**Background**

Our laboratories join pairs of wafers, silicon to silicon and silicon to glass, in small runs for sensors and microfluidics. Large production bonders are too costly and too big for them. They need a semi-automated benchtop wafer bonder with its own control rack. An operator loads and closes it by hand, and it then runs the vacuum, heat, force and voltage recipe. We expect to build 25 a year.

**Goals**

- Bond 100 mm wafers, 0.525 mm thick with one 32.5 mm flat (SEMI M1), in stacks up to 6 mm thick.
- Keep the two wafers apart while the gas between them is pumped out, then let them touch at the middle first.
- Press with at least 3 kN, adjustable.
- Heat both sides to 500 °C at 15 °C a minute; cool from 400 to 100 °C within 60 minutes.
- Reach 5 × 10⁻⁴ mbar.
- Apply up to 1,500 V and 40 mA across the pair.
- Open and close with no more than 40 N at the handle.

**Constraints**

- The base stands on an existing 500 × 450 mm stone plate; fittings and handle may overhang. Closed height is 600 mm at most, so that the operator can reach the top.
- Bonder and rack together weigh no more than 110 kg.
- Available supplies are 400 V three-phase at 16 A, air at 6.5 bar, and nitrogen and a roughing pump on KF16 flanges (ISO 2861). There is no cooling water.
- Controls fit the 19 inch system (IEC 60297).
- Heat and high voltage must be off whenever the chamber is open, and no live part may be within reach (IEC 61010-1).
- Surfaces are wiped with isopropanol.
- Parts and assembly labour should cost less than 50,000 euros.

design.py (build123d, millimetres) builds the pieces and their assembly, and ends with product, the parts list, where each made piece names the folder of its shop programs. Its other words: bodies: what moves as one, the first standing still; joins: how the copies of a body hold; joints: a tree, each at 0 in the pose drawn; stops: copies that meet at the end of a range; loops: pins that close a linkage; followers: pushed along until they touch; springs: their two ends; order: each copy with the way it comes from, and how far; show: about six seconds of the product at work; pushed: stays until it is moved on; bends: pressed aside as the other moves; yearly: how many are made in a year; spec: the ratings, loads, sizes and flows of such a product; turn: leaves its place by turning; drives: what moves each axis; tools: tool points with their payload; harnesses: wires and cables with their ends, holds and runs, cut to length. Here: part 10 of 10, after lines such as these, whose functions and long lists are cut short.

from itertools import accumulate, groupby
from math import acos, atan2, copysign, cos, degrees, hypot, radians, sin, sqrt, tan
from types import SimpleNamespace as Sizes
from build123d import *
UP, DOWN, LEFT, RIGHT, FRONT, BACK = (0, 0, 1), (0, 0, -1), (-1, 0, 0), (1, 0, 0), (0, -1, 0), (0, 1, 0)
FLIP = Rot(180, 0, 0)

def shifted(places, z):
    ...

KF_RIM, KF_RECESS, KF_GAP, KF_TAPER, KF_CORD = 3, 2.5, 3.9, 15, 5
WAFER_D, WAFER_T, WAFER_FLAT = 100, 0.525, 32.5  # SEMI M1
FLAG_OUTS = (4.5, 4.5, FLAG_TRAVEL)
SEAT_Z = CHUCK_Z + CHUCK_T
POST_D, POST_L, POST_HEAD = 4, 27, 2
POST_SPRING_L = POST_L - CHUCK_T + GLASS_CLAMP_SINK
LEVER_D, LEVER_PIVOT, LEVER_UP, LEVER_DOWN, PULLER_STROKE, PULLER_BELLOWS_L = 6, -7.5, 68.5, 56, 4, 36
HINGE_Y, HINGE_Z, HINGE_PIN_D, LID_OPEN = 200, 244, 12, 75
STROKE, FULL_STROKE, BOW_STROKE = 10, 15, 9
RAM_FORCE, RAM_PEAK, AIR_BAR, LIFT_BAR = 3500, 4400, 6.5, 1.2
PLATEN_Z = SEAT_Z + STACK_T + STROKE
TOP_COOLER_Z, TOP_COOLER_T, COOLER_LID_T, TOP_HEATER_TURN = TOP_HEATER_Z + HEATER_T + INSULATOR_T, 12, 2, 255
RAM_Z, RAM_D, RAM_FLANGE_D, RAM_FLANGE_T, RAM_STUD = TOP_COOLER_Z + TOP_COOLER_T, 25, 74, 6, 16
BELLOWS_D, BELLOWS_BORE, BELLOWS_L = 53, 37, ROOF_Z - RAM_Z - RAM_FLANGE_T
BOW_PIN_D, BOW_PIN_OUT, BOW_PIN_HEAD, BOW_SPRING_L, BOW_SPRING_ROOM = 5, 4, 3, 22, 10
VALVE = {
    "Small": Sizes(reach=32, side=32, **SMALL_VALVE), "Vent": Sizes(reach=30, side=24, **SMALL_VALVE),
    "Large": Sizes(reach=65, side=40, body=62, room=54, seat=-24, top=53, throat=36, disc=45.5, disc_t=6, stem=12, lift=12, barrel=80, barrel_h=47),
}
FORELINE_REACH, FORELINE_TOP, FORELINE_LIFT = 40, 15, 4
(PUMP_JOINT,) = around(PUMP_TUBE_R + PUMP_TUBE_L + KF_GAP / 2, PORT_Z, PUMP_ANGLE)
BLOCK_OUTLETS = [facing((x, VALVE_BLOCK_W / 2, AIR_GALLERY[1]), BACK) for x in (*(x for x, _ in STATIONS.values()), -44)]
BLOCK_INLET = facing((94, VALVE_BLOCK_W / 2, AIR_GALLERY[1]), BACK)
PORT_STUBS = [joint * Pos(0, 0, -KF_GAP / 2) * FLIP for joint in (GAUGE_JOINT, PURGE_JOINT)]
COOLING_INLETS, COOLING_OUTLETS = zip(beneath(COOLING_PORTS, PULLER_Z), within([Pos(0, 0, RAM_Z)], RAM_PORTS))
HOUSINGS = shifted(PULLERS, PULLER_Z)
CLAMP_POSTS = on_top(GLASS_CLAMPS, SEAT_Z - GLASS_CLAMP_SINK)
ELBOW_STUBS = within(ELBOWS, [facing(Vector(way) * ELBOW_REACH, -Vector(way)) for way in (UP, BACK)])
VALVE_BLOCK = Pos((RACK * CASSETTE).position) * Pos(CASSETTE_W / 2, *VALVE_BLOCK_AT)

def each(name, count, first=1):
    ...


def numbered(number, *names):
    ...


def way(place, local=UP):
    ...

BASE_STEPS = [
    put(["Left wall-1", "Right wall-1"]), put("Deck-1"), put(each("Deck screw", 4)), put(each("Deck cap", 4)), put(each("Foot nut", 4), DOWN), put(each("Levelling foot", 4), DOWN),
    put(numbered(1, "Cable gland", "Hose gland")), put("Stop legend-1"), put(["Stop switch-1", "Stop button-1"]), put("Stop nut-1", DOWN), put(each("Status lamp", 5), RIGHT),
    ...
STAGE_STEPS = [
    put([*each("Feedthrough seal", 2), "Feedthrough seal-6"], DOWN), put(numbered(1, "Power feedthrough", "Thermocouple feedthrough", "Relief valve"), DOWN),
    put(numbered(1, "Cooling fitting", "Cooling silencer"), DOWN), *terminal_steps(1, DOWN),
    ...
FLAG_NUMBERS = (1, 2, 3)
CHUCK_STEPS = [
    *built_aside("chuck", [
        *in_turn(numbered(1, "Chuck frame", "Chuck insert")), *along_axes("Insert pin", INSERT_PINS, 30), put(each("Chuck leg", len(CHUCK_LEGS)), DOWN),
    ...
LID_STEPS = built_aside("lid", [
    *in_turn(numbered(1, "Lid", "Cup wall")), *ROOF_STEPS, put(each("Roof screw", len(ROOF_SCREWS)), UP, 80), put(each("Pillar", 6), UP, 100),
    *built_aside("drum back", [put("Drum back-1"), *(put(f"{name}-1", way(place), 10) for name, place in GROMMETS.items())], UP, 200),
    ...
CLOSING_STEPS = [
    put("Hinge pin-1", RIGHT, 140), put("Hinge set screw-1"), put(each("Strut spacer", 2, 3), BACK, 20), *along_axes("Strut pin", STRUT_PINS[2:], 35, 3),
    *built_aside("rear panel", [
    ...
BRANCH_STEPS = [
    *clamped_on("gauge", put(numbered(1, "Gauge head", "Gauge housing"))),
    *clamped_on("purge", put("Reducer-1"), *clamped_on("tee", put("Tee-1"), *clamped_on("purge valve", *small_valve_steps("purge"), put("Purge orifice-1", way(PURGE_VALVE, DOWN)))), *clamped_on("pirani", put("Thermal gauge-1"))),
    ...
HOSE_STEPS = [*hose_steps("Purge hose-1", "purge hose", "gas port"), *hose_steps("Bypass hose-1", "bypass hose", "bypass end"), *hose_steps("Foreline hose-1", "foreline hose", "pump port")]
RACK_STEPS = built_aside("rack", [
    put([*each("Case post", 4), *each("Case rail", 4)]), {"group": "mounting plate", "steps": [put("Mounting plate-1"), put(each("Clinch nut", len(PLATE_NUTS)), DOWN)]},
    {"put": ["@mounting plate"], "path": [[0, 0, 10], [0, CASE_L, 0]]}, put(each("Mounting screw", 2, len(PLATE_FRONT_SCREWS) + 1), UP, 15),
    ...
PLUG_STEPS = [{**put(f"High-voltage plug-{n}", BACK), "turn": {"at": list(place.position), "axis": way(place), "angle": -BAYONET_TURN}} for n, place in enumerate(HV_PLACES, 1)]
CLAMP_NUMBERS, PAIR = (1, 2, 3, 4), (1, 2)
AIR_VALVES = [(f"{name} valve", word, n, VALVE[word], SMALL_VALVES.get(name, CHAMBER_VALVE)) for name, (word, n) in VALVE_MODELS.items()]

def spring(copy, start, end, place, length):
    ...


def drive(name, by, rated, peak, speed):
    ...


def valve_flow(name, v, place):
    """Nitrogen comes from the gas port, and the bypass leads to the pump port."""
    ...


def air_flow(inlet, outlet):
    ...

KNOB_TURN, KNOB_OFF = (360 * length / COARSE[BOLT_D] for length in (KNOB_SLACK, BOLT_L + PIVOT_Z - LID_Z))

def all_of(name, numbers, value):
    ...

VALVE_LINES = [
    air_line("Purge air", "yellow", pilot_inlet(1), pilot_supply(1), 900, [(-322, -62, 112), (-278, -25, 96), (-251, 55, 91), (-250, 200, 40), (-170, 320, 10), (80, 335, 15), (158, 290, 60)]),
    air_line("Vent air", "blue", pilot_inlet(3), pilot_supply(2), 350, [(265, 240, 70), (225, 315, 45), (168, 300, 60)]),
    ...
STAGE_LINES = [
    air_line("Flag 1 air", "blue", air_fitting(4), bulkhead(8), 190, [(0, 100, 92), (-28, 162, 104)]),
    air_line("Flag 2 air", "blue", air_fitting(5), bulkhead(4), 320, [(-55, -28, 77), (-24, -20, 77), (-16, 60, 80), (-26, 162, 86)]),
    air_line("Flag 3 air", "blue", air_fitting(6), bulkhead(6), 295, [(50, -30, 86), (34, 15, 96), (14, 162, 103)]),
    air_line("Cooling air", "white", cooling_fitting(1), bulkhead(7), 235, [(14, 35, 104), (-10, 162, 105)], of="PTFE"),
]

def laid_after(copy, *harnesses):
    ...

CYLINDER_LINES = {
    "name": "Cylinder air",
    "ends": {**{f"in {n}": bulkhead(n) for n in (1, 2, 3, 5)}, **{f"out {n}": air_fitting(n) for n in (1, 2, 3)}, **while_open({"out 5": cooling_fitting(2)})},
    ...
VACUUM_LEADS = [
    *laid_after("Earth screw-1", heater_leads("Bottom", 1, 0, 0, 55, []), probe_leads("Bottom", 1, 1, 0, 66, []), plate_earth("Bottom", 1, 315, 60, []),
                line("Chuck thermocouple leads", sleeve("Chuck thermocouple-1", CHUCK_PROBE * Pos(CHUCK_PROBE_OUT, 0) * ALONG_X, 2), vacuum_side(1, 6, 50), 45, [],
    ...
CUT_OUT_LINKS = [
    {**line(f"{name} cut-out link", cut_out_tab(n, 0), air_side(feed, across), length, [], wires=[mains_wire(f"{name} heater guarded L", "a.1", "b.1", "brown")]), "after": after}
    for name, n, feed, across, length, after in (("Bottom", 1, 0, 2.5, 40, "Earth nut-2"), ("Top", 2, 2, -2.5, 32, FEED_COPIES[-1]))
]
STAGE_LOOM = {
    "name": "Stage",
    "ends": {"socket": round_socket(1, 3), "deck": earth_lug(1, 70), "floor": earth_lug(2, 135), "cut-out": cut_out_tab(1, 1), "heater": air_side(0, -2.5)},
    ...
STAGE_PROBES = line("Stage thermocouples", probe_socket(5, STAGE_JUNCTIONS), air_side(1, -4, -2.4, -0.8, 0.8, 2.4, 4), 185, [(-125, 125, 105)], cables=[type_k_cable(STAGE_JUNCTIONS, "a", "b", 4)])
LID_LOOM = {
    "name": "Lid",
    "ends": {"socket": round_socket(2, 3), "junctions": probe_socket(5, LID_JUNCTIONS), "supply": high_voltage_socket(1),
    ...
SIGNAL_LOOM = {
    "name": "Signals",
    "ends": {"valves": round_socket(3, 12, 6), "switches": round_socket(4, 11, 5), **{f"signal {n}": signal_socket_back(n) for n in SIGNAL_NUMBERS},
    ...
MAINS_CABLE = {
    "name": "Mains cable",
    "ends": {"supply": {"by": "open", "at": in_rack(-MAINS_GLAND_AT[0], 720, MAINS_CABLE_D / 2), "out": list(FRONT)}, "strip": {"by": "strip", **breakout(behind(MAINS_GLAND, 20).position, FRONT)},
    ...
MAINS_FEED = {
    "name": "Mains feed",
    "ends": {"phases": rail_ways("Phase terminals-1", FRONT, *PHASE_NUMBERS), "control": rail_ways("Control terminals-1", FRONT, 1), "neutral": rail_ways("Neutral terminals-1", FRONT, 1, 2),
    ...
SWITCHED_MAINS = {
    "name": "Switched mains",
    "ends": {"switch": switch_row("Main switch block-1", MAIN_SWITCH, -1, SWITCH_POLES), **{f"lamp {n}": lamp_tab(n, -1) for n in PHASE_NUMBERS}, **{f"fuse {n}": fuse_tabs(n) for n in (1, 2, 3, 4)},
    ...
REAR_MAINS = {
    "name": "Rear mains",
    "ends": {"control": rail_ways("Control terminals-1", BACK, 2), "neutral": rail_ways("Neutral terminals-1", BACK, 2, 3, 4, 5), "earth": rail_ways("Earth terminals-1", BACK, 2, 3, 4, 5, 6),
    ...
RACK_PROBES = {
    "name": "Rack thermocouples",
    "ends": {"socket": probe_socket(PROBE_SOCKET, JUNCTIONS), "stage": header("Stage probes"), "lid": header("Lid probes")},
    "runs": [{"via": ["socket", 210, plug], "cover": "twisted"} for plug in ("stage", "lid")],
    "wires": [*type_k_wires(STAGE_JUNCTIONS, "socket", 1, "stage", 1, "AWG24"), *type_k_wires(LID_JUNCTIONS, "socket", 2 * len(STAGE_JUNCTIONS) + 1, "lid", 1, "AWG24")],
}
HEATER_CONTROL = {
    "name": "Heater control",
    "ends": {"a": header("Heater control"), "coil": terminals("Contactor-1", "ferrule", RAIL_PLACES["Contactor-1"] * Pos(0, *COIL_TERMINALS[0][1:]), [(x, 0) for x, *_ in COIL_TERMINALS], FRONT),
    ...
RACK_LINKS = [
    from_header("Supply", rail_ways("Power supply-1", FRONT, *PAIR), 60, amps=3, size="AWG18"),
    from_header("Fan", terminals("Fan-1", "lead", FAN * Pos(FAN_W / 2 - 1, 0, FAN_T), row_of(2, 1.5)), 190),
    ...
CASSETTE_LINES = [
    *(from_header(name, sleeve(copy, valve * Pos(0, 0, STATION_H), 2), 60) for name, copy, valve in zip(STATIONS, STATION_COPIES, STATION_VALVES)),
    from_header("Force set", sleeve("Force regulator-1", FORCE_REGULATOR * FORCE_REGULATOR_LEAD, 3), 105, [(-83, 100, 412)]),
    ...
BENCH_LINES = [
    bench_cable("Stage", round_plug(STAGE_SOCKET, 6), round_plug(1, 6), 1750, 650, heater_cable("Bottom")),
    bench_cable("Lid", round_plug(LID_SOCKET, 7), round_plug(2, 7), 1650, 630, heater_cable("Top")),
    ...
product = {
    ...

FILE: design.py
    "springs": [
        spring("Ram bellows-1", "ram", "lid", Pos(0, 0, RAM_Z + RAM_FLANGE_T), BELLOWS_L),
        spring("Bow spring-1", "bow pin", "ram", Pos(0, 0, TOP_COOLER_Z + BOW_PIN_HEAD), BOW_SPRING_L),
        *(spring(f"Puller bellows-{n}", "frame", f"lever {n}", housing, PULLER_BELLOWS_L) for n, housing in zip(FLAG_NUMBERS, HOUSINGS)),
        *(spring(f"Clamp spring-{n}", f"glass clamp {n}", "chuck", post, POST_SPRING_L) for n, post in zip(PAIR, shifted(CLAMP_POSTS, -POST_L))),
    ],
    # Forces are piston area times 4.8 bar (rated) and 6 bar (peak), less the valves' springs.
    "drives": [
        drive("ram", numbered(1, "Cylinder barrel", "Piston"), RAM_FORCE, RAM_PEAK, 5),
        drive("bow piston", numbered(1, "Thread sleeve", "Bow piston"), 1450, 1800, 10),
        *(drive(f"puller {n}", numbered(n, "Puller cylinder", "Puller rod"), 31, 39, 20) for n in FLAG_NUMBERS),
        *(drive(name, numbered(n, f"{word} valve body", f"{word} poppet"), *((670, 930) if word == "Large" else (45, 85)), 30) for name, word, n, _, _ in AIR_VALVES),
        drive("foreline valve", numbered(1, "Foreline valve", "Foreline plunger"), 25, 40, 100),
        drive("turbo rotor", numbered(1, "Turbo case", "Turbo rotor"), 0.008, 0.01, 540000),
        drive("fan", numbered(1, "Fan", "Fan rotor"), 0.003, 0.005, 18000),
    ],
    # 400 V three-phase, 16 A: mains cable, terminals, main switch, phase lamps, four fuses.
    #   Fuses 1 and 2, 230 V 4.4 A: heater switch, contactor, a solid-state relay each, stage or lid cable and loom, cut-out, feedthrough, bottom or top heater.
    #   The same looms carry the earth to studs on deck, floor and roof; inside the vessel a nickel lead goes on to each heater plate.
    #   Five type K pairs have a socket and screened cables of their own: control and limit of each heater, and the chuck.
    #   A stuck relay is stopped at 580 C by the plate's limit junction and the enable card's comparator, which drop the contactor without the processor.
    #   The two bimetal cut-outs open at 180 C on floor and roof, should the vessel itself overheat.
    #   Fuse 3: contactor, high-voltage module; its 2 kV 50 mA pass screened cables and a feedthrough to the contact finger, and return through chuck, earth lead, vessel and the cables' screens.
    #   Fuse 4: the 24 V supply, and the pump drive, whose 24 V 4 A reach the turbo pump by its own cable.
    # 24 V 4 A: supply card (fuse, 12 V, 5 V), backplanes, cards, fan, both controllers, pressure switches, force regulator, gauges (0.1 A each) and lamps.
    #   The stop button's first contact, the lid switch, the hinge switch and both limiters of the enable card lie in series with the contactor's coil.
    #   The shut lid presses the one switch closed; the rising lid forces the other open (opposite modes, ISO 14119).
    #   Its second contact feeds all solenoids and their lamps: eight on the valve block (interface card), four pilots and the foreline valve (valve card).
    #   The valve card reports that feed to the processor, which clears all outputs and set points at a stop, so that releasing the button starts nothing.
    #   The temperature controller works the bottom heater's relay; the processor, through the driver card, the top one's and the high voltage.
    #   The lift valve is open at rest, so that the ram rises when the power fails or the stop button is hit.
    #   Its line is reduced to 1.2 bar: 880 N against 220 N of weight and vacuum. The bow piston's 1.8 kN overcome it, as far as the dial lets them;
    #   the lift is vented when the main piston presses.
    #   Each cooler takes 100 l/min for as long as its heater is over 100 C; in vacuum this keeps its seals and the bow spring under 150 C.
    #   Without air the ram's port soaks to 115 C and the floor's to 150 C; both cooling lines are PTFE in all-metal fittings, good for 260 C.
    # Nitrogen: gas port, hose, orifice, purge valve, chamber; the relief valve keeps the chamber within 0.1 bar of the room.
    "harnesses": [*VALVE_LINES, *VACUUM_LEADS, *CUT_OUT_LINKS, *laid_after("Panel screw-4", STAGE_LOOM, STAGE_PROBES, LID_LOOM, SIGNAL_LOOM, *STAGE_LINES, CYLINDER_LINES),
                  *laid_after("@case back", MAINS_CABLE, MAINS_FEED, SWITCHED_MAINS, REAR_MAINS, RACK_PROBES, HEATER_CONTROL, *RACK_LINKS, *CASSETTE_LINES), *BENCH_LINES],
    "tools": [{"on": "Chuck insert-1", "at": [0, 0, SEAT_Z], "payload_kg": 0.1}, {"on": "Pressure insert-1", "at": [0, 0, PLATEN_Z], "payload_kg": 0}],

    "order": [*BASE_STEPS, *STAGE_STEPS, *CHUCK_STEPS, *BRANCH_STEPS, *LID_STEPS, *CLOSING_STEPS, *HOSE_STEPS, *RACK_STEPS, *PLUG_STEPS],
    "show": [
        {"move": {"lid": LID_OPEN, "main switch": 90}, "seconds": 1.2},
        {"move": {"chuck": 70}, "seconds": 0.6},
        {"move": {f"flag {n}": -out for n, out in zip(FLAG_NUMBERS, FLAG_OUTS)}, "seconds": 0.4},
        {"move": {"chuck": 0}, "seconds": 0.6},
        {"move": {"lid": 0}, "seconds": 1.2},
        {"move": {**all_of("swing bolt", CLAMP_NUMBERS, 90), "dial": 360}, "seconds": 0.8},
        {"move": {**all_of("knob", CLAMP_NUMBERS, -KNOB_TURN), "dial": 0, "heater switch": 60}, "seconds": 0.6},
        {"move": {"bypass valve": VALVE["Small"].lift}, "seconds": 0.1},
        {"move": {"bypass valve": 0, "purge valve": VALVE["Small"].lift}, "seconds": 0.1},
        {"move": {"purge valve": 0, "chamber valve": VALVE["Large"].lift, "foreline valve": FORELINE_LIFT, "turbo rotor": 720, "fan": 720}, "seconds": 0.4},
        {"move": {"ram": BOW_STROKE, "bow piston": BOW_STROKE}, "seconds": 1.4},
        {"move": all_of("puller", FLAG_NUMBERS, PULLER_STROKE), "seconds": 1, "steady": True},
        {"move": {"ram": STROKE}, "seconds": 0.6},
        {"move": all_of("puller", FLAG_NUMBERS, 0), "seconds": 0.3},
    ],
    "spec": {
        "grams": 87000,
        "wafer": WAFER_D, "mbar": 1e-4, "range_c": [20, 550], "bar": AIR_BAR, "volts": 400, "watts": 2400, "hot": dict.fromkeys(each("Heating element", 2), 550),
        "vacuum": numbered(1, "Chamber floor", "Chamber wall", "Chamber flange", "Lid", "Cup wall", "Cup roof", "Pump tube", "Manifold"),
        "work": [{"drive": "ram", "by": "fluid", "out": "ram", "travel": STROKE, "newtons": RAM_FORCE, "rated": RAM_PEAK}],
        "loads": [{"on": "Chuck insert-1", "newtons": RAM_FORCE, "way": list(DOWN), "at": [0, 0, SEAT_Z]}, {"in": "Cylinder barrel-1", "bar": AIR_BAR}],
        "flows": [*(valve_flow(name, v, place) for name, _, _, v, place in AIR_VALVES), *map(air_flow, COOLING_INLETS, COOLING_OUTLETS),
                  air_flow(VALVE_BLOCK * BLOCK_INLET, VALVE_BLOCK * BLOCK_OUTLETS[-1])],
        "mates": [
            ["Wafer-1", "wafer 100"], ["Chuck insert-1", "wafer chuck 100", [0, 0, SEAT_Z], list(UP)],
            *([copy, f"KF{size} flange", list(face.position), way(face, DOWN)] for copy, size, face in (
                ("KF16 stub-4", 16, ELBOW_STUBS[1]), ("KF16 stub-6", 16, ELBOW_STUBS[3]), ("KF25 stub-1", 25, PORT_STUBS[0]), ("KF25 stub-2", 25, PORT_STUBS[1]),
                ("Pump tube-1", 40, PUMP_JOINT * Pos(0, 0, -KF_GAP / 2) * FLIP))),
        ],
    },
}
